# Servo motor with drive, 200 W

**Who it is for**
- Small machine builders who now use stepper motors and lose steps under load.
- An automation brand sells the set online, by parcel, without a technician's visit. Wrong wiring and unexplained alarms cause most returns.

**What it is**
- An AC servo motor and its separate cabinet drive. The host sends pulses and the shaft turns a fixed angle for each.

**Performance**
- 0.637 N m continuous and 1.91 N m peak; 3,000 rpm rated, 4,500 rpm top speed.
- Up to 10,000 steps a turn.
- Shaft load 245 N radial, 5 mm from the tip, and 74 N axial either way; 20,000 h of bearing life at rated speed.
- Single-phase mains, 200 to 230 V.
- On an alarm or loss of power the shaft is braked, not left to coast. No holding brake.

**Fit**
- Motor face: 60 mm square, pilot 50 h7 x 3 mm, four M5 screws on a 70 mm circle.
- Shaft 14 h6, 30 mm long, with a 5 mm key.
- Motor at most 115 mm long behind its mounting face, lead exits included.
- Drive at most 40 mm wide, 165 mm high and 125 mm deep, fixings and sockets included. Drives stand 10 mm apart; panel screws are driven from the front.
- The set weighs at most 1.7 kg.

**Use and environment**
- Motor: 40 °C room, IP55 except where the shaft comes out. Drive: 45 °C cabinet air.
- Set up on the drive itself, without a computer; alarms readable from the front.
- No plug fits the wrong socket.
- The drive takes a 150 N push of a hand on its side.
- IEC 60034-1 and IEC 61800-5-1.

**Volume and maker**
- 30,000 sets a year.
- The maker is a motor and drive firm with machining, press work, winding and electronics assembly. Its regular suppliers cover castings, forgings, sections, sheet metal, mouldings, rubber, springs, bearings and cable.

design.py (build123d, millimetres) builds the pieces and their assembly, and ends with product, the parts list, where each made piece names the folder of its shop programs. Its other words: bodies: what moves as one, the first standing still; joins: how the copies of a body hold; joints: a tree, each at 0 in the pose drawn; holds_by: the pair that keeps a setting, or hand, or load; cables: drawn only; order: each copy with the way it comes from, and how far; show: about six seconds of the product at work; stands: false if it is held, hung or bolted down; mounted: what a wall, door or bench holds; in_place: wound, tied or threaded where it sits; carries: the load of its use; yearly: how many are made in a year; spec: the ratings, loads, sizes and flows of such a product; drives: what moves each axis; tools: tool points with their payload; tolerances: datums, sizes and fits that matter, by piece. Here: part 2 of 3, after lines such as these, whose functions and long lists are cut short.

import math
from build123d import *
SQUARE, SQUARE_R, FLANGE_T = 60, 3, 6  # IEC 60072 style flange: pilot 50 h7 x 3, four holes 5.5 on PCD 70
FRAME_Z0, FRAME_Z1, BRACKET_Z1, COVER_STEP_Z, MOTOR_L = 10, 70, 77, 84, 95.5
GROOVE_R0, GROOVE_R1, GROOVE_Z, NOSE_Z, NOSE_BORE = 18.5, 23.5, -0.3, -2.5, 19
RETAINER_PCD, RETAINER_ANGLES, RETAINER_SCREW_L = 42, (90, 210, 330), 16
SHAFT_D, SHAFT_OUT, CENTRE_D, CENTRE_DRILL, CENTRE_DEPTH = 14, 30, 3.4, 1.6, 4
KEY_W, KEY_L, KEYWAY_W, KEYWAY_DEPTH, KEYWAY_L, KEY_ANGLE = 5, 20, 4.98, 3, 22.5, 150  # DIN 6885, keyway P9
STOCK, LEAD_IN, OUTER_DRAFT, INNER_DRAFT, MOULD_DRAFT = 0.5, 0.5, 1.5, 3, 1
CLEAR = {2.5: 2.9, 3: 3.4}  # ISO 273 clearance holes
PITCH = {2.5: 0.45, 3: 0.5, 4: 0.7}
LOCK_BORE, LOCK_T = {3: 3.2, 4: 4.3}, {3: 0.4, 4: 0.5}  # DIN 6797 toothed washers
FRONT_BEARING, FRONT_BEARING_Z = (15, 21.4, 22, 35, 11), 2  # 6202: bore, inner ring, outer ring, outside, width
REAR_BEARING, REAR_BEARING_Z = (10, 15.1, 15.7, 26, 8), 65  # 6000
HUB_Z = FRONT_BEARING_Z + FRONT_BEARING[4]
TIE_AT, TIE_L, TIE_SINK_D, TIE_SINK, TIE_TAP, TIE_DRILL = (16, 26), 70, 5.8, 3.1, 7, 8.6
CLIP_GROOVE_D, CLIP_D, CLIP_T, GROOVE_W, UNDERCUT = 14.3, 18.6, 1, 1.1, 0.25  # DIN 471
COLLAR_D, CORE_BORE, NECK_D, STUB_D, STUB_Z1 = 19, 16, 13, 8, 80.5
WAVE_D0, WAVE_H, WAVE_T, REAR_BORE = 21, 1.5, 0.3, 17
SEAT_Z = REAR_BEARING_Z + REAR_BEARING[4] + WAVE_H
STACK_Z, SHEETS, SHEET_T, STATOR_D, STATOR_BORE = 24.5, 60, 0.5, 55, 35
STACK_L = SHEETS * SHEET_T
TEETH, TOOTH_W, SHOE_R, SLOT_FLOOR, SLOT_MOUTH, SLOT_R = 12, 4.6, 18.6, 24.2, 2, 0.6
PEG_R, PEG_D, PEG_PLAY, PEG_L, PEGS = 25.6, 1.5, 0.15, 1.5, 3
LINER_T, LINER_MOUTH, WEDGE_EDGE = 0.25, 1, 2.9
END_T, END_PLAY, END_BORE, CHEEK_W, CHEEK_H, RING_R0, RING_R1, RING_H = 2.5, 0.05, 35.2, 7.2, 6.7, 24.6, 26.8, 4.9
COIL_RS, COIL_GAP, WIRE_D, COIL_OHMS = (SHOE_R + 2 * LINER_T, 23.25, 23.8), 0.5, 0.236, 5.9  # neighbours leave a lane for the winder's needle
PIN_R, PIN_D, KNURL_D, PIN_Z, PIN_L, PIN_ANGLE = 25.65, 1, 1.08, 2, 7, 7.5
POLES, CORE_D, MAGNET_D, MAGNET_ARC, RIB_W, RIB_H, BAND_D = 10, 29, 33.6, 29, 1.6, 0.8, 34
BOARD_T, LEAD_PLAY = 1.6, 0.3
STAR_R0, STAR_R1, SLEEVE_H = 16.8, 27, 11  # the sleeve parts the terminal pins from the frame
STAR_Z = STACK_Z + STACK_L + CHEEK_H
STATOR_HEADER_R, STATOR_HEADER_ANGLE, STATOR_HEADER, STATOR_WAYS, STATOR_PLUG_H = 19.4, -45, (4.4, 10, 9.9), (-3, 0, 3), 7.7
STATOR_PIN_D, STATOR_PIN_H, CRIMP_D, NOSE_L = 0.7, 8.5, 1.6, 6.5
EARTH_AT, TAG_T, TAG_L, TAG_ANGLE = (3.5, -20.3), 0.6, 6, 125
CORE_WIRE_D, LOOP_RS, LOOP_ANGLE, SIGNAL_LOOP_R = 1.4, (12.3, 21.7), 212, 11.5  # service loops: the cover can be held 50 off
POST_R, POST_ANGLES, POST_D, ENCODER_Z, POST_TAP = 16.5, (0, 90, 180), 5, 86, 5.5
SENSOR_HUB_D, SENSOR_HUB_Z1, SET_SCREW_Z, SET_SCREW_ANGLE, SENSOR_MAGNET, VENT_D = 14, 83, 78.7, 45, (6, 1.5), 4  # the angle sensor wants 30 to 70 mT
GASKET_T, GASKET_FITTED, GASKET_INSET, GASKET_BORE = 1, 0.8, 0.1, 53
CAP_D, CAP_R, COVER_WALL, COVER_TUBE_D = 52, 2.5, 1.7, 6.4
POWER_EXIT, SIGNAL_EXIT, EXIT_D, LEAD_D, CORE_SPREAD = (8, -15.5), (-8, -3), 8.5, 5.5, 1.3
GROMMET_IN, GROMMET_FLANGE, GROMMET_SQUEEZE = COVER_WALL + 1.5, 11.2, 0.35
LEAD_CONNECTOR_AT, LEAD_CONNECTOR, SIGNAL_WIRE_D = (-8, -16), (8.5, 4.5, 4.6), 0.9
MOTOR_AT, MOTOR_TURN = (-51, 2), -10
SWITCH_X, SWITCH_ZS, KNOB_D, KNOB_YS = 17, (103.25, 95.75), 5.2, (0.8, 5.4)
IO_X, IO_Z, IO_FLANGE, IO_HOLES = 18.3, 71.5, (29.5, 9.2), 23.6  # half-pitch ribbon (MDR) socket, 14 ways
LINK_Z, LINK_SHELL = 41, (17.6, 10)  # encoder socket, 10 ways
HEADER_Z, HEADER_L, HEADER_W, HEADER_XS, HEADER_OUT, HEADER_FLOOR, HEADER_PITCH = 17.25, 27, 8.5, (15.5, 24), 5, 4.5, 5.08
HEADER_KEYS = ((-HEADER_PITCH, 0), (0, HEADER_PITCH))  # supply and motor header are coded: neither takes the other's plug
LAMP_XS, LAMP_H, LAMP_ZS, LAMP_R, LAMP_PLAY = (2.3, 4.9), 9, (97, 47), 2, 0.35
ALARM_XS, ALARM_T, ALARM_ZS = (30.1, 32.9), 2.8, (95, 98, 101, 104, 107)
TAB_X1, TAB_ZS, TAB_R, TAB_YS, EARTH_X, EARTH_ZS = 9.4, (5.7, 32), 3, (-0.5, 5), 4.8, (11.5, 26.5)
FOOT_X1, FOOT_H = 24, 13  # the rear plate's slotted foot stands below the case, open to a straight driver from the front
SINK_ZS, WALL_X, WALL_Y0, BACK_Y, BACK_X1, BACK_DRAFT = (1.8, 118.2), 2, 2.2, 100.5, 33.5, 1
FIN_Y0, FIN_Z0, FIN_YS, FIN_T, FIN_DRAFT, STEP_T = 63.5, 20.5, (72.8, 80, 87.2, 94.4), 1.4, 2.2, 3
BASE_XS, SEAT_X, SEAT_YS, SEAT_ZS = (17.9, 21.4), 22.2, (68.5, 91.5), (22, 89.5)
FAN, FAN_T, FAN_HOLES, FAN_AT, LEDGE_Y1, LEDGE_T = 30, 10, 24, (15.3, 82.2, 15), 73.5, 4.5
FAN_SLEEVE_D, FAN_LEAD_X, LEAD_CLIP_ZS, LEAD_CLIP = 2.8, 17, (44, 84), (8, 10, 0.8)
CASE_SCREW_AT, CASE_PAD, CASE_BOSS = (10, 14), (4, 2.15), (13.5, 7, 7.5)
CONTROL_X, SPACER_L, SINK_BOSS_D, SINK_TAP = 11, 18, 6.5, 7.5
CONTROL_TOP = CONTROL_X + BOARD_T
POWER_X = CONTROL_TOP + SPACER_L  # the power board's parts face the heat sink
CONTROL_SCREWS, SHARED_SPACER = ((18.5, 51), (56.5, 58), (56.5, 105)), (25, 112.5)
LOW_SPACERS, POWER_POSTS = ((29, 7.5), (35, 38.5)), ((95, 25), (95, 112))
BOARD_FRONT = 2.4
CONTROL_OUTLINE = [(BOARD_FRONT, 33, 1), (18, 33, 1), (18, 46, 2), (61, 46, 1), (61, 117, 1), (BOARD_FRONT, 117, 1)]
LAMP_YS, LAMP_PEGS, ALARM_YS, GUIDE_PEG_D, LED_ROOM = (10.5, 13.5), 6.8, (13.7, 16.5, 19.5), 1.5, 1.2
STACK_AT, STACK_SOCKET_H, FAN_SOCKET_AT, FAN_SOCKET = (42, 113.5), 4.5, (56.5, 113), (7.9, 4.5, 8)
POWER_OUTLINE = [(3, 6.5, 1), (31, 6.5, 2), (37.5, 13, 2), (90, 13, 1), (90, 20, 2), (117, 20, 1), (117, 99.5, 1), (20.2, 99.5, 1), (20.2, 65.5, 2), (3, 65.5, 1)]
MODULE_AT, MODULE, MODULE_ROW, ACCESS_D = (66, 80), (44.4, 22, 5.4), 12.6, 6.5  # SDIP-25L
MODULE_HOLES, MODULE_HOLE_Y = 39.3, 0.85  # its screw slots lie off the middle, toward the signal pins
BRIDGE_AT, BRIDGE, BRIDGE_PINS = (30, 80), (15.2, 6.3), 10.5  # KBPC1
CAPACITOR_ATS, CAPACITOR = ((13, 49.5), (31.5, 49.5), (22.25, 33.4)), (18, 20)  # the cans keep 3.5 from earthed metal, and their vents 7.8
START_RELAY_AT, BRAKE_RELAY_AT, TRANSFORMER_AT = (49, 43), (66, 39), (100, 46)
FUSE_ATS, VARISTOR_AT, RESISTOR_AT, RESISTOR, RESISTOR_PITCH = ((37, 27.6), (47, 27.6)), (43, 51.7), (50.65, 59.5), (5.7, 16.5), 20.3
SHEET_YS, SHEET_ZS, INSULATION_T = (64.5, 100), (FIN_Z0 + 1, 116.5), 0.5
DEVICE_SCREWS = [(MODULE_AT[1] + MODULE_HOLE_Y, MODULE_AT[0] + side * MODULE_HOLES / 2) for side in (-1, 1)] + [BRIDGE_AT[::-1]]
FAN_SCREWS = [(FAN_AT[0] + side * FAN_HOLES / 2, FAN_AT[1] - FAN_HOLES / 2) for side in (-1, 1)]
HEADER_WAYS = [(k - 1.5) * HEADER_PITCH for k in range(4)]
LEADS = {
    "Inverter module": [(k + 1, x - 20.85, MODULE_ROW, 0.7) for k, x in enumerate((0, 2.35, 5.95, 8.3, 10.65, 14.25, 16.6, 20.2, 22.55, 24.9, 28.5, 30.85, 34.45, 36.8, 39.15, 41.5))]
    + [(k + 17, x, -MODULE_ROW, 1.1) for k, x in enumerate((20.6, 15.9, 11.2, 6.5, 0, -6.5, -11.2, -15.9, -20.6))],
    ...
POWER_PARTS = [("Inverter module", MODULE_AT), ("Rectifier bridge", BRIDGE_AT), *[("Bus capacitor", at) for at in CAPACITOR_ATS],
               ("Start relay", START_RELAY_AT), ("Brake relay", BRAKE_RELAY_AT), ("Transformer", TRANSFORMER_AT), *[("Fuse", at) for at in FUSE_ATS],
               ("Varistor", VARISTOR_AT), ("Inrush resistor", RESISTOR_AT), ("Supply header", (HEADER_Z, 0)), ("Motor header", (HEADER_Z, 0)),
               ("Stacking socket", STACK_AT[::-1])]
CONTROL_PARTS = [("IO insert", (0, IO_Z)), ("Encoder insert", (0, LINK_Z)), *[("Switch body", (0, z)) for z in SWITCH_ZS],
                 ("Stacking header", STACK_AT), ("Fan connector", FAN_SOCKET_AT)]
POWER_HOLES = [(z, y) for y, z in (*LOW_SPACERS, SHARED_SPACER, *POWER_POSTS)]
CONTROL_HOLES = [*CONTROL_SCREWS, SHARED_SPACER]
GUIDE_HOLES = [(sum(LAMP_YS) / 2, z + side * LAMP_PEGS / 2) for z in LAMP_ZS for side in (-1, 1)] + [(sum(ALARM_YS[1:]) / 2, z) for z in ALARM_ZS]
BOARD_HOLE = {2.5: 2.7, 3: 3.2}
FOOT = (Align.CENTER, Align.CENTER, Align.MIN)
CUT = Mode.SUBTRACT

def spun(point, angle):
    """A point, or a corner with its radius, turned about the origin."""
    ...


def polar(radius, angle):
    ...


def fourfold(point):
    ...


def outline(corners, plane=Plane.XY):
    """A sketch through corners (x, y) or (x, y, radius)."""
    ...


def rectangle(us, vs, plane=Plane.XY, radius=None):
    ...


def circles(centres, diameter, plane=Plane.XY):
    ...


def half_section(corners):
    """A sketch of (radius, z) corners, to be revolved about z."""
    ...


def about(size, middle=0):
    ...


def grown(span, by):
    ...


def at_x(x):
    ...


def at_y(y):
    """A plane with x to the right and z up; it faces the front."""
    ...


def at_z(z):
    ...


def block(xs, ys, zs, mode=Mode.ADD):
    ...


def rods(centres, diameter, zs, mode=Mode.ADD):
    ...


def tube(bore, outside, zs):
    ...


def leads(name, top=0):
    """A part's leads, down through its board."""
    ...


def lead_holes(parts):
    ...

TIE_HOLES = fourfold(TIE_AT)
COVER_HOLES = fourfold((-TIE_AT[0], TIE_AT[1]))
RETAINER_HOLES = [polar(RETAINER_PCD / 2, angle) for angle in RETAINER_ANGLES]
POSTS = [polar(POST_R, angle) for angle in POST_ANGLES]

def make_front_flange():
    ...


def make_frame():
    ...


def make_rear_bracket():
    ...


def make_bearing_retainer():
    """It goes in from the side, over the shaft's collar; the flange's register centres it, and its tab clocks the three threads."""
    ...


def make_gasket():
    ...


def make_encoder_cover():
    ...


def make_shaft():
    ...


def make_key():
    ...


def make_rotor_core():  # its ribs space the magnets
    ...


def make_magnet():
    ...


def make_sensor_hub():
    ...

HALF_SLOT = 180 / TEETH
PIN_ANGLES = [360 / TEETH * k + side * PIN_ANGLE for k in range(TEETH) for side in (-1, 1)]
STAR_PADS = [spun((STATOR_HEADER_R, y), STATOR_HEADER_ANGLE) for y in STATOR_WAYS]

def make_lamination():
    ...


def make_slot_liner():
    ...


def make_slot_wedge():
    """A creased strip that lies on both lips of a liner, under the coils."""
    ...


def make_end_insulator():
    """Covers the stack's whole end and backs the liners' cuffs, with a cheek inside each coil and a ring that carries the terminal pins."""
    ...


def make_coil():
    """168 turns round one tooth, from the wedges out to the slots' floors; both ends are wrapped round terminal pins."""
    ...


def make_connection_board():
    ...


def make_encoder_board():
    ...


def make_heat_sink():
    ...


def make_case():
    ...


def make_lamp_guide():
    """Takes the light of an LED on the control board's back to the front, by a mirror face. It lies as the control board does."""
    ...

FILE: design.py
def make_alarm_guide():
    """Takes the light of one alarm LED across the drive and to the front, by a mirror face."""
    (z0, z1), (x0, x1, x2) = [x - CONTROL_TOP for x in ALARM_XS], ALARM_YS
    with BuildPart() as part:
        side = [(0.5, z0), (x0, z0), (x0, LED_ROOM), (x1, LED_ROOM), (x1, 0), (x2, 0), (x2, 2.5), (x1, 4), (x1, z0), (x0, z1), (0.5, z1)]
        extrude(outline(side, at_y(ALARM_T / 2)), ALARM_T)
        rods([((x1 + x2) / 2, 0)], GUIDE_PEG_D - PEG_PLAY, (-BOARD_T, 0))
    return part.part


# ---------------------------------------------------------------- drive boards
def make_control_board():
    with BuildPart() as part:
        extrude(outline(CONTROL_OUTLINE), BOARD_T)
        rods(CONTROL_HOLES, BOARD_HOLE[3], (0, BOARD_T), CUT)
        rods(GUIDE_HOLES, GUIDE_PEG_D, (0, BOARD_T), CUT)
        lead_holes(CONTROL_PARTS)
    return part.part


def make_power_board():
    with BuildPart() as part:
        extrude(outline(POWER_OUTLINE), BOARD_T)
        rods(POWER_HOLES, BOARD_HOLE[3], (0, BOARD_T), CUT)
        rods([(z, y) for y, z in DEVICE_SCREWS], ACCESS_D, (0, BOARD_T), CUT)  # a driver reaches the power devices' screws through these
        lead_holes(POWER_PARTS)
    return part.part


def sheet_corners():
    """The insulating sheet lies between the heat sink's base and the power board's leads, and is open round the seat and the posts."""
    (y0, y1), (z0, z1), (s0, s1), top = SHEET_YS, SHEET_ZS, grown(SEAT_YS, 0.2), SEAT_ZS[1] + 0.2
    low, high = POWER_POSTS[0][1] + SINK_BOSS_D / 2 + 0.5, POWER_POSTS[1][1] - SINK_BOSS_D / 2 - 0.5
    post = POWER_POSTS[1][0] - SINK_BOSS_D / 2 - 0.5
    return [(y0, z0, 1), (s0, z0, 1), (s0, top, 1), (s1, top, 1), (s1, low, 1), (y1, low, 1), (y1, high, 1), (post, high, 1), (post, z1, 1), (y0, z1, 1)]


def make_insulating_sheet():
    with BuildPart() as part:
        extrude(outline(sheet_corners()), INSULATION_T)
    return part.part


# ---------------------------------------------------------------- bought: standard parts
def make_screw(size, length, head):
    """head: its corners (radius, z) from the rim of its seat to its top."""
    tip = 0.12 * size
    with BuildPart() as part:
        revolve(half_section([(0, -length), (size / 2 - tip, -length), (size / 2, tip - length), (size / 2, head[0][1]), *head, (0, head[-1][1])]), Axis.Z)
    return part.part


def with_recess(screw, across, depth, cross=False):
    with BuildPart() as part:
        add(screw)
        with BuildSketch(at_z(screw.bounding_box().max.Z)):
            if cross:
                Rectangle(across, across / 4.5)
                Rectangle(across / 4.5, across)
            else:
                RegularPolygon(across / 2, 6, major_radius=False)
        extrude(amount=-depth, mode=CUT)
    return part.part


def make_cap_screw(size, length):
    r, key = {2.5: (2.25, 2), 3: (2.75, 2.5)}[size]
    return with_recess(make_screw(size, length, [(r, 0), (r, 0.9 * size), (r - 0.08 * size, size)]), key, 0.55 * size)


def make_pan_screw(size, length):
    r, h = {2.5: (2.5, 2.1), 3: (2.8, 2.4), 4: (4, 3.1)}[size]
    return with_recess(make_screw(size, length, [(r, 0), (r, 0.45 * h), (0.85 * r, 0.8 * h), (0.6 * r, h)]), 1.05 * size, 0.6 * h, cross=True)


def make_button_screw(length):
    return with_recess(make_screw(3, length, [(2.85, 0), (2.85, 0.25), (2.3, 1), (1.3, 1.65)]), 2, 1)


def make_countersunk_screw():
    with BuildPart() as part:
        revolve(half_section([(0, -6), (1, -6), (1.25, -5.75), (1.25, -1.55), (2.8, 0), (0, 0)]), Axis.Z)
    return with_recess(part.part, 1.5, 1.1)


def make_set_screw():
    with BuildPart() as part:
        revolve(half_section([(0, -3), (1.15, -3), (1.5, -2.65), (1.5, 0), (0, 0)]), Axis.Z)
    return with_recess(part.part, 1.5, 1.2)


def make_spacer():
    with BuildPart() as part:
        with BuildSketch():
            RegularPolygon(2.5, 6, major_radius=False)
        extrude(amount=SPACER_L)
        rods([(0, 0)], 3, (-6, 0))
        rods([(0, 0)], 3, (SPACER_L - 7, SPACER_L), CUT)
    return part.part


def make_ring(bore, outside, height):
    with BuildPart() as part:
        tube(bore, outside, (0, height))
    return part.part


def make_rod(diameter, height):
    with BuildPart() as part:
        rods([(0, 0)], diameter, (0, height))
    return part.part


def make_terminal_pin():
    with BuildPart() as part:
        rods([(0, 0)], PIN_D, (0, PIN_L))
        extrude(outline([polar((KNURL_D, PIN_D - 0.1)[k % 2] / 2, 22.5 * k) for k in range(16)], at_z(0.4)), RING_H - PIN_Z - 0.6)
    return part.part


def ball_track(bearing, play):
    """The section of the room that the balls run in."""
    return circles([((bearing[0] + bearing[3]) / 4, bearing[4] / 2)], bearing[4] / 2 + play, Plane.XZ)


def make_inner_ring(bearing):
    with BuildPart() as part:
        tube(bearing[0], bearing[1], (0, bearing[4]))
        revolve(ball_track(bearing, 0.06), Axis.Z, mode=CUT)
    return part.part


def make_outer_ring(bearing):
    """With its balls and shields."""
    with BuildPart() as part:
        tube(bearing[2], bearing[3], (0, bearing[4]))
        chamfer(part.edges().filter_by(GeomType.CIRCLE).sort_by(SortBy.RADIUS)[-2:], 0.3)
        revolve(ball_track(bearing, 0), Axis.Z)
    return part.part


def make_circlip():
    with BuildPart() as part:
        tube(CLIP_GROOVE_D, CLIP_D, (0, CLIP_T))
        block((CLIP_GROOVE_D / 2, CLIP_D / 2 + 1.4), about(8), (0, CLIP_T))
        block((0, CLIP_D), about(1.4), (0, CLIP_T), CUT)
        rods([(CLIP_D / 2 - 0.3, y) for y in about(4.6)], 1.7, (0, CLIP_T), CUT)
    return part.part


def make_wave_washer():
    r, high = REAR_BEARING[3] / 2 - 0.1, WAVE_H - WAVE_T
    under = [(-r, 0), (-0.8 * r, 0), (-0.2 * r, high), (0.2 * r, high), (0.8 * r, 0), (r, 0)]
    with BuildPart() as part:
        extrude(outline(under + [(x, z + WAVE_T) for x, z in under[::-1]], at_y(r)), 2 * r)
        revolve(rectangle((WAVE_D0 / 2, r - 0.01), (0, WAVE_H), Plane.XZ), Axis.Z, mode=Mode.INTERSECT)
    return part.part


def make_grommet():
    """Moulded on its lead. The flange inside the cover takes a pull, the neck seals, and the bead outside holds it in its hole."""
    bore, neck, flange = LEAD_D / 2, EXIT_D / 2 + GROMMET_SQUEEZE, GROMMET_FLANGE / 2
    with BuildPart() as part:
        revolve(half_section([(bore, -GROMMET_IN), (flange, -GROMMET_IN), (flange, -COVER_WALL), (neck, -COVER_WALL), (neck, 0),
                              (neck + 0.4, 0), (neck + 0.4, 0.6), (EXIT_D / 2 - 0.2, 2.5), (bore + 0.7, 7), (bore, 7)]), Axis.Z)
    return part.part


def stator_ways(side, z):
    """The three square ways of the stator's connector; the first has two corners rounded, as its key."""
    with BuildSketch(at_z(z)) as sketch:
        with Locations(*[(0, y) for y in STATOR_WAYS]):
            Rectangle(side, side)
        fillet(sketch.vertices().group_by(Axis.Y)[0], side / 3)
    return sketch.sketch


def make_stator_header():
    side, top = STATOR_HEADER[0] / 2, STATOR_HEADER[2]
    with BuildPart() as part:
        Box(*STATOR_HEADER, align=FOOT)
        extrude(stator_ways(2.5, top), -NOSE_L - 0.5, mode=CUT)
        extrude(outline([(side, top - 3), (side + 0.7, top - 3), (side, top - 0.8)], at_y(1.5)), 3)  # catch
        rods([(0, y) for y in STATOR_WAYS], STATOR_PIN_D, (0, top), CUT)
    return part.part


def make_stator_plug():
    """It stands on its header's top; a finger presses the latch's tail from outside the rear bracket."""
    side, top = STATOR_HEADER[0] / 2, STATOR_PLUG_H
    latch = [(0, 2), (0.8, 2), (0.8, -3.05), (0.1, -3.05), (0.1, -3.6), (1, -5), (1.6, -5), (1.6, top), (0.8, top), (0.8, 3), (0, 3)]
    with BuildPart() as part:
        Box(*STATOR_HEADER[:2], top, align=FOOT)
        extrude(stator_ways(2.4, 0), -NOSE_L)
        extrude(outline([(side + x, z) for x, z in latch], at_y(1.5)), 3)
        rods([(0, y) for y in STATOR_WAYS], CRIMP_D, (-NOSE_L, top), CUT)
    return part.part


def make_crimp_socket():
    with BuildPart() as part:
        rods([(0, 0)], CRIMP_D, (-NOSE_L, STATOR_PLUG_H))
        rods([(0, 0)], STATOR_PIN_D, (-NOSE_L, 0), CUT)
    return part.part


def make_lead_clip():
    """Its sticky base lies on z = 0; the lead runs along y, under a hook that is open toward +x."""
    (w, length, t), r = LEAD_CLIP, FAN_SLEEVE_D / 2
    top = t + FAN_SLEEVE_D
    hook = [(-r - t, t), (-r, t), (-r, top, r), (r, top, r / 2), (r, top - 1), (r + t, top - 0.5), (r + t, top + t, t), (-r - t, top + t, r + t)]
    with BuildPart() as part:
        extrude(rectangle(about(w), about(length), radius=1), t)
        extrude(outline(hook, at_y(length / 4)), length / 2)
    return part.part


def make_lock_washer(size):
    """Its twelve teeth bite into the metal under an earth screw."""
    with BuildPart() as part:
        tube(LOCK_BORE[size], 2 * size, (0, LOCK_T[size]))
        with BuildSketch():
            with PolarLocations(size, 12):
                Rectangle(0.4 * size, 0.15 * size)
        extrude(amount=LOCK_T[size], mode=CUT)
    return part.part


def make_earth_tag():
    with BuildPart() as part:
        rods([(0, 0)], 5.5, (0, TAG_T))
        block((0, 4), about(2.6), (0, TAG_T))
        block((3.4, TAG_L), about(2.6), (0, 2.6))
        rods([(0, 0)], BOARD_HOLE[3], (0, TAG_T), CUT)
    return part.part


def make_lead_plug(ways, pitch):
    """A two-row crimp housing with its latch; the lead enters at the origin, along +x. The row away from the latch has rounded corners, as its key."""
    columns, side, top = ways // 2, pitch - 0.6, pitch + 0.6
    with BuildPart() as part:
        block((0, 11), about(columns * pitch + 1.2), about(2 * top))
        with BuildSketch(at_x(11)) as nose:
            with GridLocations(pitch, pitch, columns, 2):
                Rectangle(side, side)
            fillet(nose.vertices().group_by(Axis.Y)[0], side / 3)
            with GridLocations(pitch, pitch, columns, 2):
                Rectangle(side - 1.4, side - 1.4, mode=CUT)
        extrude(amount=8.6)
        latch = [(3, 1.8), (9, 1.4), (9, -0.2), (11, -0.2), (11, 1.4), (16, 1.4), (16, 0.6), (18, 1.6), (18, 2.4), (3, 2.8)]
        extrude(outline([(x, top + h) for x, h in latch], at_y(1.7)), 3.4)
    return part.part


# ---------------------------------------------------------------- bought: parts on the boards, each standing on its board's top face
def make_boxed_part(name, size, edge=0.4):
    with BuildPart() as part:
        Box(*size, align=FOOT)
        chamfer(part.edges().group_by(Axis.Z)[-1], edge)
        leads(name)
    return part.part


def make_inverter_module():
    top = POWER_X - SEAT_X
    under = top - MODULE[2]
    with BuildPart() as part:
        block(about(MODULE[0]), about(MODULE[1]), (under, top))
        with BuildSketch(at_z(under)):
            with Locations(*[(x, MODULE_HOLE_Y) for x in about(MODULE_HOLES + CLEAR[3])]):
                SlotCenterToCenter(CLEAR[3], CLEAR[3])
        extrude(amount=MODULE[2], mode=CUT)
        with BuildSketch(at_z(under + 1.5)):
            for _, x, y, d in LEADS["Inverter module"]:
                with Locations((x, math.copysign(MODULE_ROW - 1, y))):
                    Rectangle(d + 0.2, 2 + d + 0.2)
        extrude(amount=0.5)
        leads("Inverter module", under + 1.5)
        rods([(x, y) for _, x, y, _ in LEADS["Inverter module"][16:]], 1.8, (0, 1))
    return part.part


def make_rectifier_bridge():
    top = POWER_X - SEAT_X
    with BuildPart() as part:
        extrude(rectangle(about(BRIDGE[0]), about(BRIDGE[0]), at_z(top), 1), -BRIDGE[1])
        rods([(0, 0)], CLEAR[3], (0, top), CUT)
        leads("Rectifier bridge", top - BRIDGE[1])
        rods([(x, y) for _, x, y, _ in LEADS["Rectifier bridge"]], 1.5, (0, 1))
    return part.part


def make_bus_capacitor():
    r, h = CAPACITOR[0] / 2, CAPACITOR[1]
    with BuildPart() as part:
        revolve(half_section([(0, 0), (r, 0, 0.8), (r, 2), (r - 0.6, 2.8), (r, 3.6), (r, h, 0.8), (r - 2, h), (r - 2, h - 0.3), (0, h - 0.3)]), Axis.Z)
        leads("Bus capacitor")
    return part.part


def make_transformer():  # EE16 core on its bobbin
    with BuildPart() as part:
        block(about(17), about(16), (0, 2.5))
        block(about(4.8), about(16), (2.5, 14))
        extrude(rectangle(about(12), about(11), at_z(4.5), 2.5), 7.5)
        leads("Transformer")
    return part.part


def make_varistor():
    with BuildPart() as part:
        extrude(circles([(0, 6)], 9, at_x(-2)), 4)
        fillet(part.edges().filter_by(GeomType.CIRCLE), 1.2)
        rods([(x, y) for _, x, y, _ in LEADS["Varistor"]], 1.4, (0, 4))
        leads("Varistor")
    return part.part


def make_inrush_resistor():
    diameter, length = RESISTOR
    with BuildPart() as part:
        extrude(circles([(0, diameter / 2)], diameter, at_x(-length / 2)), length)
        fillet(part.edges().filter_by(GeomType.CIRCLE), 1)
        block(about(RESISTOR_PITCH + 1), about(1), about(1, diameter / 2))
        leads("Inrush resistor", diameter / 2)
    return part.part


def header_level(k):
    """Heights of the supply (0) or motor (1) header's shroud over the power board."""
    return (POWER_X - HEADER_XS[k] - HEADER_W, POWER_X - HEADER_XS[k])


def make_power_header(k):
    name, (z0, z1) = ("Supply header", "Motor header")[k], header_level(k)
    row, floor = LEADS[name][0][2], HEADER_FLOOR
    with BuildPart() as part:
        block(about(HEADER_L), (-HEADER_OUT, floor + 1.5), (z0, z1))
        block(about(HEADER_L - 2), (-HEADER_OUT, floor), (z0 + 0.8, z1 - 0.8), CUT)
        for x in HEADER_KEYS[k]:
            block(about(0.8, x), (-HEADER_OUT, floor), (z0 + 0.8, z0 + 2.2))
        # body and leads
        block(about(HEADER_L - 5), (floor + 1.5, row + 2.5), (max(z0, 0), z1))
        block(about(HEADER_L - 5), (row - 2.5, row + 2.5), (0, z1))
        leads(name)
    return part.part


def make_header_blade():
    with BuildPart() as part:
        extrude(outline([(0, -1.25), (0, 1.25), (-6.5, 1.25), (-7.5, 0.6), (-7.5, -0.6), (-6.5, -1.25)], at_x(-0.3)), 0.6)
    return part.part


def make_stacking_part(name, size):
    """The header's pins reach into the socket's holes."""
    with BuildPart() as part:
        Box(*size, align=FOOT)
        leads(name)
        pins = [(x, y) for _, x, y, _ in LEADS[name]]
        if name == "Stacking header":
            rods(pins, 0.5, (size[2], size[2] + 3.5))
        else:
            rods(pins, 0.55, (size[2] - 4, size[2]), CUT)
    return part.part


def io_mouth(inset, x):
    """The D of the I/O socket."""
    middle = IO_X - CONTROL_TOP
    near, far = middle - 3.3 + inset, middle + 3.3 - inset
    return outline([(inset - 6.3, near, 1.5 - inset), (6.3 - inset, near, 1.5 - inset), (7.6 - inset, far, 1.5 - inset), (inset - 7.6, far, 1.5 - inset)], at_x(x))


def make_io_shell():
    middle = IO_X - CONTROL_TOP
    with BuildPart() as part:
        extrude(rectangle(about(IO_FLANGE[0]), about(IO_FLANGE[1], middle), at_x(0.5), 0.8), -1.3)
        extrude(io_mouth(0, -0.8), -5)
        extrude(io_mouth(0.5, 0.5), -6.3, mode=CUT)
        for side in (-1, 1):  # latch blocks
            latch = [(-0.8, 8), (-0.8, 10), (-3, 10), (-3, 10.6), (-4, 10.6), (-5.5, 9.4), (-5.5, 8)]
            extrude(outline([(x, side * y) for x, y in latch], at_z(middle - 2.2)), 4.4)
        extrude(circles([(y, middle) for y in about(IO_HOLES + 0.8)], 2.5, at_x(0.5)), -1.3, mode=CUT)
    return part.part


def make_io_insert():
    middle = IO_X - CONTROL_TOP
    with BuildPart() as part:
        block((0.5, BOARD_FRONT), about(IO_FLANGE[0] + 0.8), (0.5, middle + IO_FLANGE[1] / 2 + 0.5))
        block((BOARD_FRONT, 12), about(IO_FLANGE[0] - 8), (0, middle + 3))
        extrude(io_mouth(1.2, 0.5), -5.8)
        block((-5.3, 0), about(9.6), about(1.8, middle), CUT)
        leads("IO insert")
    return part.part


def link_mouth(inset, x):
    """The encoder socket's outline, with two corners bevelled as its key."""
    top, half, bevel = LINK_SHELL[0] - inset, LINK_SHELL[1] / 2 - inset, 2.8 - 0.6 * inset
    return outline([(bevel - half, inset), (half - bevel, inset), (half, inset + bevel), (half, top, 1.3 - inset), (-half, top, 1.3 - inset), (-half, inset + bevel)], at_x(x))


def make_encoder_shell():
    with BuildPart() as part:
        extrude(link_mouth(0, -4), 6.4)
        extrude(link_mouth(0.9, -4), 6.4, mode=CUT)
    return part.part


def make_encoder_insert():
    with BuildPart() as part:
        block((BOARD_FRONT, 14), about(LINK_SHELL[1] + 1), (0, LINK_SHELL[0] - 0.2))
        extrude(link_mouth(0.9, BOARD_FRONT), -5.8)
        extrude(link_mouth(1.2, 1.9), -5.3, mode=CUT)
        block((-3, BOARD_FRONT), about(2.2), (4, LINK_SHELL[0] - 3))
        leads("Encoder insert")
    return part.part


def make_switch_body():
    middle = SWITCH_X - CONTROL_TOP
    with BuildPart() as part:
        block((BOARD_FRONT, 10), about(7.4), (0, middle + 4))
        extrude(circles([(0, middle)], KNOB_D + 0.1, at_x(BOARD_FRONT)), KNOB_YS[1] - BOARD_FRONT, mode=CUT)
        leads("Switch body")
    return part.part


def make_switch_knob():
    top = KNOB_YS[1] - KNOB_YS[0]
    with BuildPart() as part:
        rods([(0, 0)], KNOB_D, (0, top))
        chamfer(part.edges().sort_by(Axis.Z)[-1], 0.3)
        block(about(0.7), (-1.6, 1), (top - 1, top), CUT)  # screwdriver slot with its arrow
        extrude(outline([(-1, 0.8), (1, 0.8), (0, 2)], at_z(top)), -1, mode=CUT)
    return part.part


# ---------------------------------------------------------------- bought: fan, blowing along +z
def make_fan_frame():
    with BuildPart() as part:
        extrude(rectangle(about(FAN), about(FAN), radius=2.5), FAN_T)
        rods([(0, 0)], FAN - 2, (0, FAN_T), CUT)
        for angle in (45, 135):
            extrude(rectangle(about(FAN), about(1.6), at_z(FAN_T - 1.2).rotated((0, 0, angle))), 1.2)
        rods([(0, 0)], 15, (FAN_T - 1.5, FAN_T))
        rods([(0, 0)], 6, (2, FAN_T))
        rods(fourfold((FAN_HOLES / 2, FAN_HOLES / 2)), 3.2, (0, FAN_T), CUT)
    return part.part


def make_fan_rotor():
    with BuildPart() as part:
        for k in range(7):
            blade = Plane(origin=(0, 0, 0), x_dir=(*polar(1, 360 / 7 * k + 90), 0), z_dir=(*polar(1, 360 / 7 * k), 0))
            extrude(outline([(-3.5, 7.4), (-3.5, 6.7), (3.5, 1.2), (3.5, 1.9)], blade.offset(6)), 6.9)
        rods([(0, 0)], 15, (0.8, FAN_T - 2))
        rods([(0, 0)], 6.06, (1.95, FAN_T), CUT)
    return part.part


# ---------------------------------------------------------------- places
DRIVE = Pos(0, 0, FOOT_H)
MOTOR = DRIVE * Location((*MOTOR_AT, SQUARE / 2), (0, 0, MOTOR_TURN)) * Location(Plane((0, 0, 0), (-1, 0, 0), (0, 1, 0)))
ROTOR = MOTOR * Rot(0, 0, KEY_ANGLE)
CONTROL = DRIVE * Location(at_x(CONTROL_X))
POWER = DRIVE * Location(Plane((POWER_X + BOARD_T, 0, 0), (0, 0, 1), (-1, 0, 0)))
FLIP = Rot(0, 180, 0)
PLUG_H = 4.8
POWER_PLUG_AT, SIGNAL_PLUG_AT = (10, 140, PLUG_H), (-13, 140, PLUG_H)


def in_motor(z, at=(0, 0), angle=0):
    return MOTOR * Location((*at, z), (0, 0, angle))


def on_control(at):
    return CONTROL * Pos(*at, BOARD_T)


def on_power(at):
    return POWER * Pos(*at, BOARD_T)


def facing(at, way):
    return DRIVE * Location(Plane(at, z_dir=way))


def on_header(z):
    return in_motor(STAR_Z + BOARD_T + z, polar(STATOR_HEADER_R, STATOR_HEADER_ANGLE), STATOR_HEADER_ANGLE)


def on_fin_block(z):
    """The fan lead's line on the finned block's front wall, which leans by its draft."""
    return DRIVE * Location(at_y(FIN_Y0)) * Pos(WALL_X, z) * Rot(0, OUTER_DRAFT, 0) * Pos(FAN_LEAD_X - WALL_X, 0)


RIGHT, FRONT, DOWN, UP = (1, 0, 0), (0, -1, 0), (0, 0, -1), (0, 0, 1)

if __name__ == "__main__":
    lamination, liner, insulator, coil, magnet = make_lamination(), make_slot_liner(), make_end_insulator(), make_coil(), make_magnet()
    wedge, lead_clip, fuse = make_slot_wedge(), make_lead_clip(), make_boxed_part("Fuse", (8.5, 4, 8))
    header_pin, crimp_socket = make_rod(STATOR_PIN_D, STATOR_PIN_H + BOARD_T + 1), make_crimp_socket()
    pin, grommet, capacitor, blade, spacer = make_terminal_pin(), make_grommet(), make_bus_capacitor(), make_header_blade(), make_spacer()
    switch, knob, lamp_guide, alarm_guide = make_switch_body(), make_switch_knob(), make_lamp_guide(), make_alarm_guide()
    tie_screw, retainer_screw, cover_screw = make_cap_screw(3, TIE_L), make_cap_screw(2.5, RETAINER_SCREW_L), make_pan_screw(3, 12)
    encoder_screw, earth_screw, fan_screw = make_pan_screw(2.5, 6), make_pan_screw(4, 6), make_pan_screw(2.5, 14)
    board_screw, device_screw, earth_washer = make_button_screw(6), make_button_screw(12), make_lock_washer(4)
    assembly = Compound(children=[
        MOTOR * make_front_flange(),  # Front flange-1
        MOTOR * make_frame(),  # Frame-1
        MOTOR * make_rear_bracket(),  # Rear bracket-1
        in_motor(BRACKET_Z1 - (GASKET_T - GASKET_FITTED) / 2) * make_gasket(),  # Gasket-1
        MOTOR * make_encoder_cover(),  # Encoder cover-1
        in_motor(HUB_Z) * make_bearing_retainer(),  # Bearing retainer-1
        *[in_motor(GROOVE_Z, at) * FLIP * retainer_screw for at in RETAINER_HOLES],  # Retainer screw
        *[in_motor(BRACKET_Z1 - TIE_SINK, at) * tie_screw for at in TIE_HOLES],  # Tie screw
        *[in_motor(COVER_STEP_Z, at) * cover_screw for at in COVER_HOLES],  # Cover screw
        ROTOR * make_shaft(),  # Shaft-1
        ROTOR * make_key(),  # Key-1
        in_motor(STACK_Z) * make_rotor_core(),  # Rotor core-1
        *[in_motor(STACK_Z, angle=360 / POLES * k) * magnet for k in range(POLES)],  # Magnet
        in_motor(STACK_Z) * make_ring(MAGNET_D, BAND_D, STACK_L),  # Magnet band-1
        in_motor(FRONT_BEARING_Z) * make_inner_ring(FRONT_BEARING),  # Front bearing inner-1
        in_motor(FRONT_BEARING_Z) * make_outer_ring(FRONT_BEARING),  # Front bearing outer-1
        in_motor(FRONT_BEARING_Z - CLIP_T) * make_circlip(),  # Circlip-1
        in_motor(REAR_BEARING_Z) * make_inner_ring(REAR_BEARING),  # Rear bearing inner-1
        in_motor(REAR_BEARING_Z) * make_outer_ring(REAR_BEARING),  # Rear bearing outer-1
        in_motor(SEAT_Z - WAVE_H) * make_wave_washer(),  # Wave washer-1
        *[in_motor(STACK_Z + SHEET_T * k) * lamination for k in range(SHEETS)],  # Lamination
        *[in_motor(STACK_Z - END_T, angle=HALF_SLOT * (2 * k + 1)) * liner for k in range(TEETH)],  # Slot liner
        *[in_motor(STACK_Z - END_T, angle=HALF_SLOT * (2 * k + 1)) * wedge for k in range(TEETH)],  # Slot wedge
        in_motor(STACK_Z) * FLIP * insulator,  # End insulator-1
        in_motor(STACK_Z + STACK_L) * insulator,  # End insulator-2

        *[in_motor(STACK_Z, angle=2 * HALF_SLOT * k) * coil for k in range(TEETH)],  # Coil
        *[in_motor(STACK_Z + STACK_L + PIN_Z, polar(PIN_R, angle)) * pin for angle in PIN_ANGLES],  # Terminal pin
        in_motor(STAR_Z) * make_connection_board(),  # Connection board-1
        on_header(0) * make_stator_header(),  # Stator header-1
        on_header(STATOR_HEADER[2]) * make_stator_plug(),  # Stator plug-1
        *[on_header(-BOARD_T - 1) * Pos(0, y) * header_pin for y in STATOR_WAYS],  # Header pin
        *[on_header(STATOR_HEADER[2]) * Pos(0, y) * crimp_socket for y in STATOR_WAYS],  # Crimp socket
        in_motor(STACK_Z + STACK_L) * make_ring(2 * STAR_R1, 2 * (STAR_R1 + LINER_T), SLEEVE_H),  # Terminal sleeve-1
        in_motor(0, angle=SET_SCREW_ANGLE) * make_sensor_hub(),  # Sensor hub-1
        in_motor(SET_SCREW_Z, polar(STUB_D / 2 + 3, SET_SCREW_ANGLE), SET_SCREW_ANGLE) * Rot(0, 90, 0) * make_set_screw(),  # Set screw-1
        in_motor(SENSOR_HUB_Z1 - SENSOR_MAGNET[1]) * make_rod(*SENSOR_MAGNET),  # Sensor magnet-1
        in_motor(ENCODER_Z) * make_encoder_board(),  # Encoder board-1
        in_motor(ENCODER_Z + BOARD_T, LEAD_CONNECTOR_AT) * make_boxed_part("Lead connector", LEAD_CONNECTOR),  # Lead connector-1
        *[in_motor(ENCODER_Z + BOARD_T, at) * encoder_screw for at in POSTS],  # Encoder screw
        in_motor(BRACKET_Z1, EARTH_AT, TAG_ANGLE) * make_earth_tag(),  # Earth tag-1
        in_motor(BRACKET_Z1 + TAG_T, EARTH_AT) * make_lock_washer(3),  # Lock washer-1
        in_motor(BRACKET_Z1 + TAG_T + LOCK_T[3], EARTH_AT) * make_pan_screw(3, 6),  # Motor earth screw-1
        *[in_motor(MOTOR_L, at) * grommet for at in (POWER_EXIT, SIGNAL_EXIT)],  # Grommet
        Location(POWER_PLUG_AT, (0, 0, -90)) * make_lead_plug(6, 4.2),  # Power plug-1
        Location(SIGNAL_PLUG_AT, (0, 0, -90)) * make_lead_plug(12, 3),  # Encoder plug-1
        DRIVE * make_heat_sink(),  # Heat sink-1
        DRIVE * make_case(),  # Case-1
        facing((*CASE_SCREW_AT, 0), DOWN) * make_countersunk_screw(),  # Case screw-1
        *[facing((EARTH_X, TAB_YS[0], z), FRONT) * earth_washer for z in EARTH_ZS],  # Earth washer
        *[facing((EARTH_X, TAB_YS[0] - LOCK_T[4], z), FRONT) * earth_screw for z in EARTH_ZS],  # Earth screw
        DRIVE * Location(at_x(BASE_XS[1])) * make_insulating_sheet(),  # Insulating sheet-1
        DRIVE * Pos(*FAN_AT[:2], FAN_AT[2] - FAN_T) * make_fan_frame(),  # Fan frame-1
        DRIVE * Pos(*FAN_AT[:2], FAN_AT[2] - FAN_T) * make_fan_rotor(),  # Fan rotor-1
        *[facing((*at, FAN_AT[2] - FAN_T), DOWN) * fan_screw for at in FAN_SCREWS],  # Fan screw
        *[on_fin_block(z) * lead_clip for z in LEAD_CLIP_ZS],  # Lead clip
        CONTROL * make_control_board(),  # Control board-1
        on_control((0, IO_Z)) * make_io_shell(),  # IO shell-1
        on_control((0, IO_Z)) * make_io_insert(),  # IO insert-1
        on_control((0, LINK_Z)) * make_encoder_shell(),  # Encoder shell-1
        on_control((0, LINK_Z)) * make_encoder_insert(),  # Encoder insert-1
        *[on_control((0, z)) * switch for z in SWITCH_ZS],  # Switch body
        *[facing((SWITCH_X, KNOB_YS[1], z), FRONT) * knob for z in SWITCH_ZS],  # Switch knob
        on_control(STACK_AT) * make_stacking_part("Stacking header", (20, 4, SPACER_L - STACK_SOCKET_H)),  # Stacking header-1
        on_control(FAN_SOCKET_AT) * make_boxed_part("Fan connector", FAN_SOCKET),  # Fan connector-1
        *[CONTROL * Pos(0, z) * lamp_guide for z in LAMP_ZS],  # Lamp guide
        *[on_control((0, z)) * alarm_guide for z in ALARM_ZS],  # Alarm guide
        *[facing((CONTROL_TOP, *at), RIGHT) * spacer for at in (*LOW_SPACERS, SHARED_SPACER)],  # Spacer
        *[facing((CONTROL_TOP, *at), RIGHT) * board_screw for at in CONTROL_SCREWS],  # Board screw
        POWER * make_power_board(),  # Power board-1
        *[facing((POWER_X + BOARD_T, y, z), RIGHT) * board_screw for z, y in POWER_HOLES],  # Board screw
        on_power(MODULE_AT) * make_inverter_module(),  # Inverter module-1
        on_power(BRIDGE_AT) * make_rectifier_bridge(),  # Rectifier bridge-1
        *[facing((SEAT_X + h, *at), RIGHT) * device_screw for at, h in zip(DEVICE_SCREWS, (MODULE[2], MODULE[2], BRIDGE[1]))],  # Device screw
        *[on_power(at) * capacitor for at in CAPACITOR_ATS],  # Bus capacitor
        on_power(START_RELAY_AT) * make_boxed_part("Start relay", (7, 20.5, 15.3)),  # Start relay-1
        on_power(BRAKE_RELAY_AT) * make_boxed_part("Brake relay", (12.7, 29, 15.7)),  # Brake relay-1
        on_power(TRANSFORMER_AT) * make_transformer(),  # Transformer-1
        *[on_power(at) * fuse for at in FUSE_ATS],  # Fuse
        on_power(VARISTOR_AT) * make_varistor(),  # Varistor-1
        on_power(RESISTOR_AT) * make_inrush_resistor(),  # Inrush resistor-1
        on_power((HEADER_Z, 0)) * make_power_header(0),  # Supply header-1
        on_power((HEADER_Z, 0)) * make_power_header(1),  # Motor header-1
        *[on_power((HEADER_Z + x, HEADER_FLOOR)) * Pos(0, 0, sum(header_level(k)) / 2) * blade for k in (0, 1) for x in HEADER_WAYS],  # Header blade
        on_power(STACK_AT[::-1]) * make_stacking_part("Stacking socket", (4, 20, STACK_SOCKET_H)),  # Stacking socket-1
    ])


def copies(name, count, first=1):
    return [f"{name}-{k}" for k in range(first, first + count)]


def motor_point(z, at=(0, 0)):
    return list(in_motor(z, at).position)


def drive_point(x, y, z):
    return list((DRIVE * Pos(x, y, z)).position)


def made(folder, material, finish, **more):
    return {"folder": folder, "material": material, "finish": finish, **more}


def bought(name, material, finish, grams, **more):
    return {"bought": name, "material": material, "finish": finish, "grams": grams, **more}


def threads(size, holes):
    return [{"male": False, "d": size, "pitch": PITCH[size], "from": list(start), "to": list(end)} for start, end in holes]


def fit(diameter, z, size):
    return {"at": [-diameter / 2, 0, z], "size": size}


def put(names, way, travel):
    return {"put": names if isinstance(names, list) else [names], "from": list(way), "travel": travel}


REAR = (*spun((0, 1), MOTOR_TURN), 0)
AHEAD = tuple(-v for v in REAR)
LEFT, BACK = (-1, 0, 0), (0, 1, 0)


def radial(angle):
    return list(in_motor(0, polar(1, angle)).position - MOTOR.position)


def motor_way(z, at, heading):
    """A point of a core under the encoder cover; heading: an angle across the shaft, or a direction."""
    return ["stator", motor_point(z, at), heading if isinstance(heading, tuple) else radial(heading)]


def service_loop(k):
    """The power lead's four cores lie one on another: out along the fence, round, back along the cover's wall and up into the sheath."""
    z, (inner, outer), turn = BRACKET_Z1 + (k + 1) * CORE_WIRE_D, LOOP_RS, LOOP_ANGLE
    apex = spun(((inner + outer) / 2, (inner - outer) / 2), turn)
    sheath = [a + b for a, b in zip(POWER_EXIT, polar(CORE_SPREAD, -90 * k))]
    return [motor_way(z, polar(inner, 240), 150), motor_way(z, polar(inner, turn), turn - 90), motor_way(z, apex, turn), motor_way(z, polar(outer, turn), turn + 90),
            motor_way(z, polar(outer, 245), 335), motor_way(MOTOR_L - GROMMET_IN, sheath, REAR)]


def power_core(k):
    """A core of the power lead, from the stator plug over into its loop."""
    (x, y), z, bend = STAR_PADS[k], STAR_Z + BOARD_T + STATOR_HEADER[2] + STATOR_PLUG_H, 3.2 * CORE_WIRE_D
    return [motor_way(z, (x, y), REAR), motor_way(z + bend, (x - bend, y), 180), *service_loop(k + 1)]


def earth_core():
    return [motor_way(BRACKET_Z1 + CORE_WIRE_D, [a + b for a, b in zip(EARTH_AT, polar(TAG_L, TAG_ANGLE))], TAG_ANGLE), *service_loop(0)]


def signal_core(k):
    start = (LEAD_CONNECTOR_AT[0] + 1.5 * k, LEAD_CONNECTOR_AT[1] + LEAD_CONNECTOR[1] / 2)
    z, top, r, (x, y) = ENCODER_Z + BOARD_T + 1.5, MOTOR_L - GROMMET_IN, SIGNAL_LOOP_R - SIGNAL_WIRE_D * k, (SIGNAL_EXIT[0], SIGNAL_EXIT[1] + SIGNAL_WIRE_D * k)
    return [motor_way(z, start, 90), motor_way(z, (-r, 0), 90), motor_way(z, (0, r), 0), motor_way(z, ((r - y) / 2, (r + y) / 2), -90), motor_way(z, (0, y), 180),
            motor_way(z, (x + top - z, y), 180), motor_way(top, (x, y), REAR)]


def fan_sleeve():
    """The fan's lead crosses the mains side in a sleeve of reinforced insulation, clipped to the heat sink; it ends beyond the power board's barrier."""
    held = [list((on_fin_block(z) * Pos(0, 0, LEAD_CLIP[2] + FAN_SLEEVE_D / 2)).position) for z in (LEAD_CLIP_ZS[0] - 8, LEAD_CLIP_ZS[1] + 4)]
    return [["stator", drive_point(26, FAN_AT[1] - FAN / 2, 6.5), (0, -0.85, 0.5)], ["stator", drive_point(24.5, FIN_Y0 - 2, 16), (-0.35, 0, 0.95)],
            *[["stator", at, UP] for at in held], ["stator", drive_point(22, FIN_Y0 - 1.8, TRANSFORMER_AT[0] + 4), (0.4, -0.1, 0.9)]]


def fan_core(k):
    """A core of the fan's lead, from the sleeve to the control board's top edge, where a finger reaches the plug."""
    (_, start, way), (y, z), top = fan_sleeve()[-1], FAN_SOCKET_AT, CONTROL_TOP + FAN_SOCKET[2]
    return [["stator", [start[0], start[1] + SIGNAL_WIRE_D * k, start[2]], way], ["stator", drive_point(top + 4, y + 2 + 1.5 * k, z - 3.5), (0, -0.45, 0.9)],
            ["stator", drive_point(top, y + 2 * k, z), LEFT]]


def lead(exit_at, plug, bow):
    out = motor_point(MOTOR_L + 10, exit_at)
    return [["stator", motor_point(MOTOR_L - GROMMET_IN, exit_at), REAR], ["stator", out, REAR], ["stator", [plug[0] - 2 * bow, plug[1] + 20, 9], BACK],
            ["stator", [plug[0] - bow, plug[1] + 20 + bow, PLUG_H], RIGHT], ["stator", [plug[0], plug[1] + 20, PLUG_H], FRONT], ["stator", list(plug), FRONT]]


LAMINATIONS, LINERS, COILS, PINS, MAGNETS = copies("Lamination", SHEETS), copies("Slot liner", TEETH), copies("Coil", TEETH), copies("Terminal pin", 2 * TEETH), copies("Magnet", POLES)
WEDGES = copies("Slot wedge", TEETH)
ON_POWER = ["Inverter module-1", "Rectifier bridge-1", *copies("Bus capacitor", 3), "Start relay-1", "Brake relay-1", "Transformer-1", *copies("Fuse", 2), "Varistor-1", "Inrush resistor-1", "Stacking socket-1"]
IO_SOCKET, ENCODER_SOCKET = "half-pitch ribbon socket MDR, 14 ways, right angle", "shielded encoder socket, 10 ways, upright"
HEADERS, SWITCH = "two-level power header, 2 x 4 ways, each level coded for its own plug, pitch 5.08, 400 V 10 A", "rotary code switch, 16 detents, 7 mm, right angle"
STATOR_SOCKET, STATOR_PLUG = "keyed board header, 3 ways, pitch 3, upright, 600 V 5 A, 125 C", "keyed crimp plug with latch, 3 ways, pitch 3, 600 V 5 A, 125 C"
COOLING_FAN = "axial fan 30 x 30 x 10 with brushless motor, 5 V 0.5 W, tacho lead in a 4 kV glass-silicone sleeve"

product = {
    "name": "200 W AC servo motor with pulse-input drive",
    "yearly": 30000,
    "pieces": {
        "Front flange": made("front_flange", "aluminium A380", "aluminium", threads=threads(3, [((*at, FRAME_Z0), (*at, FRAME_Z0 - TIE_TAP)) for at in TIE_HOLES])),
        "Frame": made("frame", "aluminium 6063-T6", "aluminium"),
        "Rear bracket": made("rear_bracket", "aluminium A380", "aluminium"),
        "Gasket": made("gasket", "rubber NBR", "black rubber"),
        "Encoder cover": made("encoder_cover", "PBT-GF30 V0", "black plastic"),
        "Bearing retainer": made("bearing_retainer", "steel DC01", "zinc steel"),
        "Shaft": made("shaft", "steel C45", "steel"),
        "Rotor core": made("rotor_core", "sintered steel", "steel"),
        "Lamination": made("lamination", "electrical steel M400-50A", "steel"),
        "Slot liner": made("slot_liner", "PET", "white plastic"),
        "End insulator": made("end_insulator", "PBT-GF30 V0", "#e8e2cf plastic"),
        "Connection board": made("connection_board", "FR4", "green plastic"),
        "Sensor hub": made("sensor_hub", "brass C360", "brass"),
        "Encoder board": made("encoder_board", "FR4", "green plastic"),
        "Heat sink": made("heat_sink", "aluminium A380", "aluminium"),
        "Case": made("case", "PC-ABS V0", "#1558a6 plastic"),
        "Insulating sheet": made("insulating_sheet", "PC V0", "black plastic"),
        "Control board": made("control_board", "FR4", "green plastic"),
        "Power board": made("power_board", "FR4", "green plastic"),
        "Lamp guide": made("lamp_guide", "PC", "#dde8ee plastic"),
        "Alarm guide": made("alarm_guide", "PC", "#1c1a22 plastic"),
        # All screws but the earth screws are patched with thread locker, which also seals the retainer's; those go to 0.3 N m.
        "Retainer screw": {"bought": f"ISO4762 M2.5x{RETAINER_SCREW_L}", "finish": "zinc steel"},
        "Tie screw": {"bought": f"ISO4762 M3x{TIE_L}"},
        "Cover screw": {"bought": "ISO7045 M3x12"},
        "Encoder screw": {"bought": "ISO7045 M2.5x6"},
        "Motor earth screw": {"bought": "ISO7045 M3x6"},
        "Set screw": {"bought": "ISO4026 M3x3"},
        "Earth screw": {"bought": "ISO7045 M4x6", "finish": "zinc steel"},
        "Fan screw": {"bought": "ISO7045 M2.5x14"},
        "Case screw": {"bought": "ISO10642 M2.5x6"},
        "Board screw": {"bought": "ISO7380 M3x6"},
        "Device screw": {"bought": "ISO7380 M3x12"},
        # Both bearings are shielded, and have C3 clearance for their pressed seats.
        "Front bearing inner": {"bought": "BEARING 6202-2Z/C3", "material": "steel", "finish": "steel"},
        "Front bearing outer": {"bought": "BEARING 6202-2Z/C3", "material": "steel", "finish": "steel"},
        "Rear bearing inner": {"bought": "BEARING 6000-2Z/C3", "material": "steel", "finish": "steel"},
        "Rear bearing outer": {"bought": "BEARING 6000-2Z/C3", "material": "steel", "finish": "steel"},
        "Sensor magnet": bought("encoder disc magnet NdFeB N35SH, 6 x 1.5, magnetised across its diameter", "NdFeB", "nickel", 0.3),
        "Key": bought("parallel key DIN 6885, 5 x 5 x 20, one end round", "steel C45", "blackened steel", 3.8),
        "Circlip": bought("circlip DIN 471 15 x 1", "spring steel", "blackened steel", 0.7, flexible=True),
        "Wave washer": bought("wave washer 21 x 25.8 x 0.3 for bearing preload, free height 2.8, 40 N as fitted", "spring steel", "blackened steel", 0.4, flexible=True),
        "Magnet": bought("arc magnet NdFeB N42SH, 33.6 x 29 x 30, 29 degrees, nickel plated", "NdFeB", "nickel", 4),
        "Magnet band": bought("aramid banding tape 0.2 with epoxy", "aramid", "#c9a227 plastic", 0.9),
        "Coil": bought(f"enamelled copper wire {WIRE_D}, class B, 168 turns, {COIL_OHMS} ohm", "copper", "copper", 5.8),
        "Slot wedge": bought("creased polyester slot wedge 0.25 x 4.3 x 35, class B", "PET", "white plastic", 0.05),
        "Terminal sleeve": bought("self-adhesive aramid insulating tape 0.25 x 11", "aramid", "#efe6cf plastic", 0.4),
        "Terminal pin": bought("tinned bobbin pin 1 x 7 with knurled foot", "brass", "tin", 0.05),
        "Earth tag": bought("crimp ring terminal M3, 0.5 mm2", "brass", "tin", 0.3),
        "Lock washer": bought("toothed lock washer DIN 6797 A, M3", "spring steel", "zinc steel", 0.05),
        "Earth washer": bought("toothed lock washer DIN 6797 A, M4", "spring steel", "zinc steel", 0.1),
        "Stator header": bought(STATOR_SOCKET, "PPS-GF40", "black plastic", 0.6),
        "Header pin": bought(STATOR_SOCKET, "brass", "tin", 0.04),
        "Stator plug": bought(STATOR_PLUG, "PBT-GF30", "black plastic", 0.5),
        "Crimp socket": bought(STATOR_PLUG, "phosphor bronze", "tin", 0.1),
        "Lead connector": bought("keyed wire-to-board connector, 2 x 5 ways, pitch 1.5, side entry, mated", "PA6", "white plastic", 0.4),
        "Grommet": bought("bend relief grommet for hole 8.5, supplied moulded on its 5.5 mm lead", "TPE", "black rubber", 0.6),
        "Power plug": bought("keyed crimp plug, pitch 4.2, 6 ways, 600 V 9 A", "PA6", "white plastic", 2.5),
        "Encoder plug": bought("keyed crimp plug, pitch 3, 12 ways", "PA6", "white plastic", 3),
        "Spacer": bought("hexagon spacer M3 x 18, male-female", "brass", "brass", 3.2, threads=[
            {"male": True, "d": 3, "pitch": 0.5, "from": [0, 0, 0], "to": [0, 0, -6]}, *threads(3, [((0, 0, SPACER_L), (0, 0, SPACER_L - 7))])]),
        "Fan frame": bought(COOLING_FAN, "PBT-GF30", "black plastic", 5),
        "Fan rotor": bought(COOLING_FAN, "PBT-GF30", "black plastic", 3),
        "Fan connector": bought("keyed wire-to-board connector, 3 ways, pitch 2, top entry, mated", "PA6", "white plastic", 0.4),
        "Lead clip": bought("self-adhesive cable clip for 3 mm, 8 x 10", "PA6", "white plastic", 0.2),
        "IO shell": bought(IO_SOCKET, "zinc", "nickel", 4),
        "IO insert": bought(IO_SOCKET, "PBT-GF30", "black plastic", 3),
        "Encoder shell": bought(ENCODER_SOCKET, "brass", "nickel", 2),
        "Encoder insert": bought(ENCODER_SOCKET, "PBT-GF30", "black plastic", 3),
        "Switch body": bought(SWITCH, "PBT-GF30", "black plastic", 0.6),
        "Switch knob": bought(SWITCH, "PA6", "#b8403c plastic", 0.1),
        "Supply header": bought(HEADERS, "PBT-GF30", "black plastic", 7),
        "Motor header": bought(HEADERS, "PBT-GF30", "black plastic", 4),
        "Header blade": bought(HEADERS, "brass", "tin", 0.1),
        "Stacking header": bought("board stacking header, 2 x 10 ways, pitch 2, body 13.5", "PA6", "black plastic", 2),
        "Stacking socket": bought("board socket, 2 x 10 ways, pitch 2, body 4.5", "PA6", "black plastic", 1),
        "Inverter module": bought("IGBT inverter module STGIPS10C60-H, 600 V 10 A, with short-circuit trip, loss 8 W", "epoxy", "black plastic", 13),
        "Rectifier bridge": bought("bridge rectifier VS-KBPC106, 600 V 3 A, loss 2 W", "epoxy", "black plastic", 4),
        "Bus capacitor": bought("electrolytic capacitor 100 uF 400 V, 105 C, 18 x 20, ripple 0.65 A at 105 C and 1.1 A at 65 C", "aluminium", "#3a2a20 plastic", 8),
        "Start relay": bought("relay G5NB-1A-E, coil 12 V, 250 V 5 A", "PBT-GF30", "black plastic", 4),
        "Brake relay": bought("relay G2RL-2, coil 12 V, 250 V 8 A", "PBT-GF30", "black plastic", 12),
        "Transformer": bought("flyback transformer EE16, 5 W, 15 V and 5 V, reinforced insulation", "ferrite", "#d8b92c plastic", 8),
        "Fuse": bought("fuse TE5, T 5 A 250 V", "PA6", "#7a3b26 plastic", 0.6),
        "Varistor": bought("varistor 275 V, disc 7", "ceramic", "#2a62c0 plastic", 0.8),
        "Inrush resistor": bought("ceramic composition pulse resistor 47 ohm 1 W, 50 J", "ceramic", "#8c9a8c plastic", 1.2),
    },
    "bodies": {
        "stator": ["Front flange-1"],
        "rotor": ["Shaft-1", "Key-1", "Rotor core-1", *MAGNETS, "Magnet band-1", "Front bearing inner-1", "Rear bearing inner-1", "Circlip-1", "Sensor hub-1", "Set screw-1", "Sensor magnet-1"],
        "fan rotor": ["Fan rotor-1"],
        "pulse knob": ["Switch knob-1"],
        "filter knob": ["Switch knob-2"],
    },
    "joins": [
        *[[name, "Shaft-1", "press"] for name in ("Key-1", "Rotor core-1", "Front bearing inner-1", "Rear bearing inner-1")],
        ["Circlip-1", "Shaft-1", "snap"],
        *[[name, other, "glue"] for name in MAGNETS for other in ("Rotor core-1", "Magnet band-1")],
        ["Sensor magnet-1", "Sensor hub-1", "glue"],
        *[[a, b, "glue"] for a, b in zip(LAMINATIONS, LAMINATIONS[1:])],  # bonding varnish
        *[[name, "Frame-1", "press"] for name in LAMINATIONS],  # the frame goes on at 180 C and shrinks
        ["Terminal sleeve-1", "Connection board-1", "glue"],
        ["End insulator-1", LAMINATIONS[0], "glue"], ["End insulator-2", LAMINATIONS[-1], "glue"],  # impregnating varnish
        *[[liner, other, "glue"] for liner, wedge in zip(LINERS, WEDGES) for other in (LAMINATIONS[0], wedge)],
        *[[name, "End insulator-2", "tie"] for name in COILS],  # wound round the tooth and both insulators, then varnished
        *[[name, "End insulator-2", "press"] for name in PINS],
        *[[name, other, "solder"] for k, name in enumerate(PINS) for other in (COILS[k // 2], "Connection board-1")],
        *[[name, "Connection board-1", "solder"] for name in copies("Header pin", 3)],
        ["Stator plug-1", "Stator header-1", "snap"],
        ["Lead connector-1", "Encoder board-1", "solder"],
        *[[name, "Encoder cover-1", "snap"] for name in copies("Grommet", 2)],
        ["Case-1", "Heat sink-1", "snap"],
        *[[name, "Heat sink-1", "glue"] for name in ("Insulating sheet-1", *copies("Lead clip", 2))],  # self-adhesive
        *[[name, "Power board-1", "solder"] for name in (*ON_POWER, "Supply header-1", "Motor header-1")],
        *[[name, "Control board-1", "solder"] for name in ("IO insert-1", "Encoder insert-1", *copies("Switch body", 2), "Stacking header-1", "Fan connector-1")],
        *[[name, "Control board-1", "glue"] for name in (*copies("Lamp guide", 2), *copies("Alarm guide", 5))],  # a dot of light-cured adhesive on each peg
    ],
    "joints": [
        {"name": "shaft", "type": "hinge", "on": "stator", "moves": "rotor", "at": motor_point(FRONT_BEARING_Z), "axis": AHEAD},
        {"name": "fan", "type": "hinge", "on": "stator", "moves": "fan rotor", "at": drive_point(*FAN_AT), "axis": UP},
        *[{"name": f"{name} switch", "type": "hinge", "on": "stator", "moves": f"{name} knob", "at": drive_point(SWITCH_X, 0, z), "axis": BACK,
           "holds_by": [f"Switch knob-{k + 1}", f"Switch body-{k + 1}"]} for k, (name, z) in enumerate(zip(("pulse", "filter"), SWITCH_ZS))],
    ],
    # 336 turns a phase on 0.2 mWb a pole give 0.68 N m/A: 1.1 A and 3.3 A, less losses, make 0.637 and 1.91 N m; 4,500 rpm needs 185 V between phases.
    # At rated torque the copper loses 30 W and the iron 9: in a 40 C room the frame reaches 95 C and the winding, which lies on teeth and slot floors, 114 C.
    "drives": [
        {"joint": "shaft", "by": ["Coil-1", "Magnet-1"], "rated": 0.637, "peak": 1.91, "speed": 27000, "brake": False},
        {"joint": "fan", "by": ["Fan frame-1", "Fan rotor-1"], "rated": 0.0002, "peak": 0.0004, "speed": 48000, "brake": False},
    ],
    "tools": [{"on": "Shaft-1", "at": motor_point(5 - SHAFT_OUT), "payload_kg": 25}],  # 245 N across the shaft
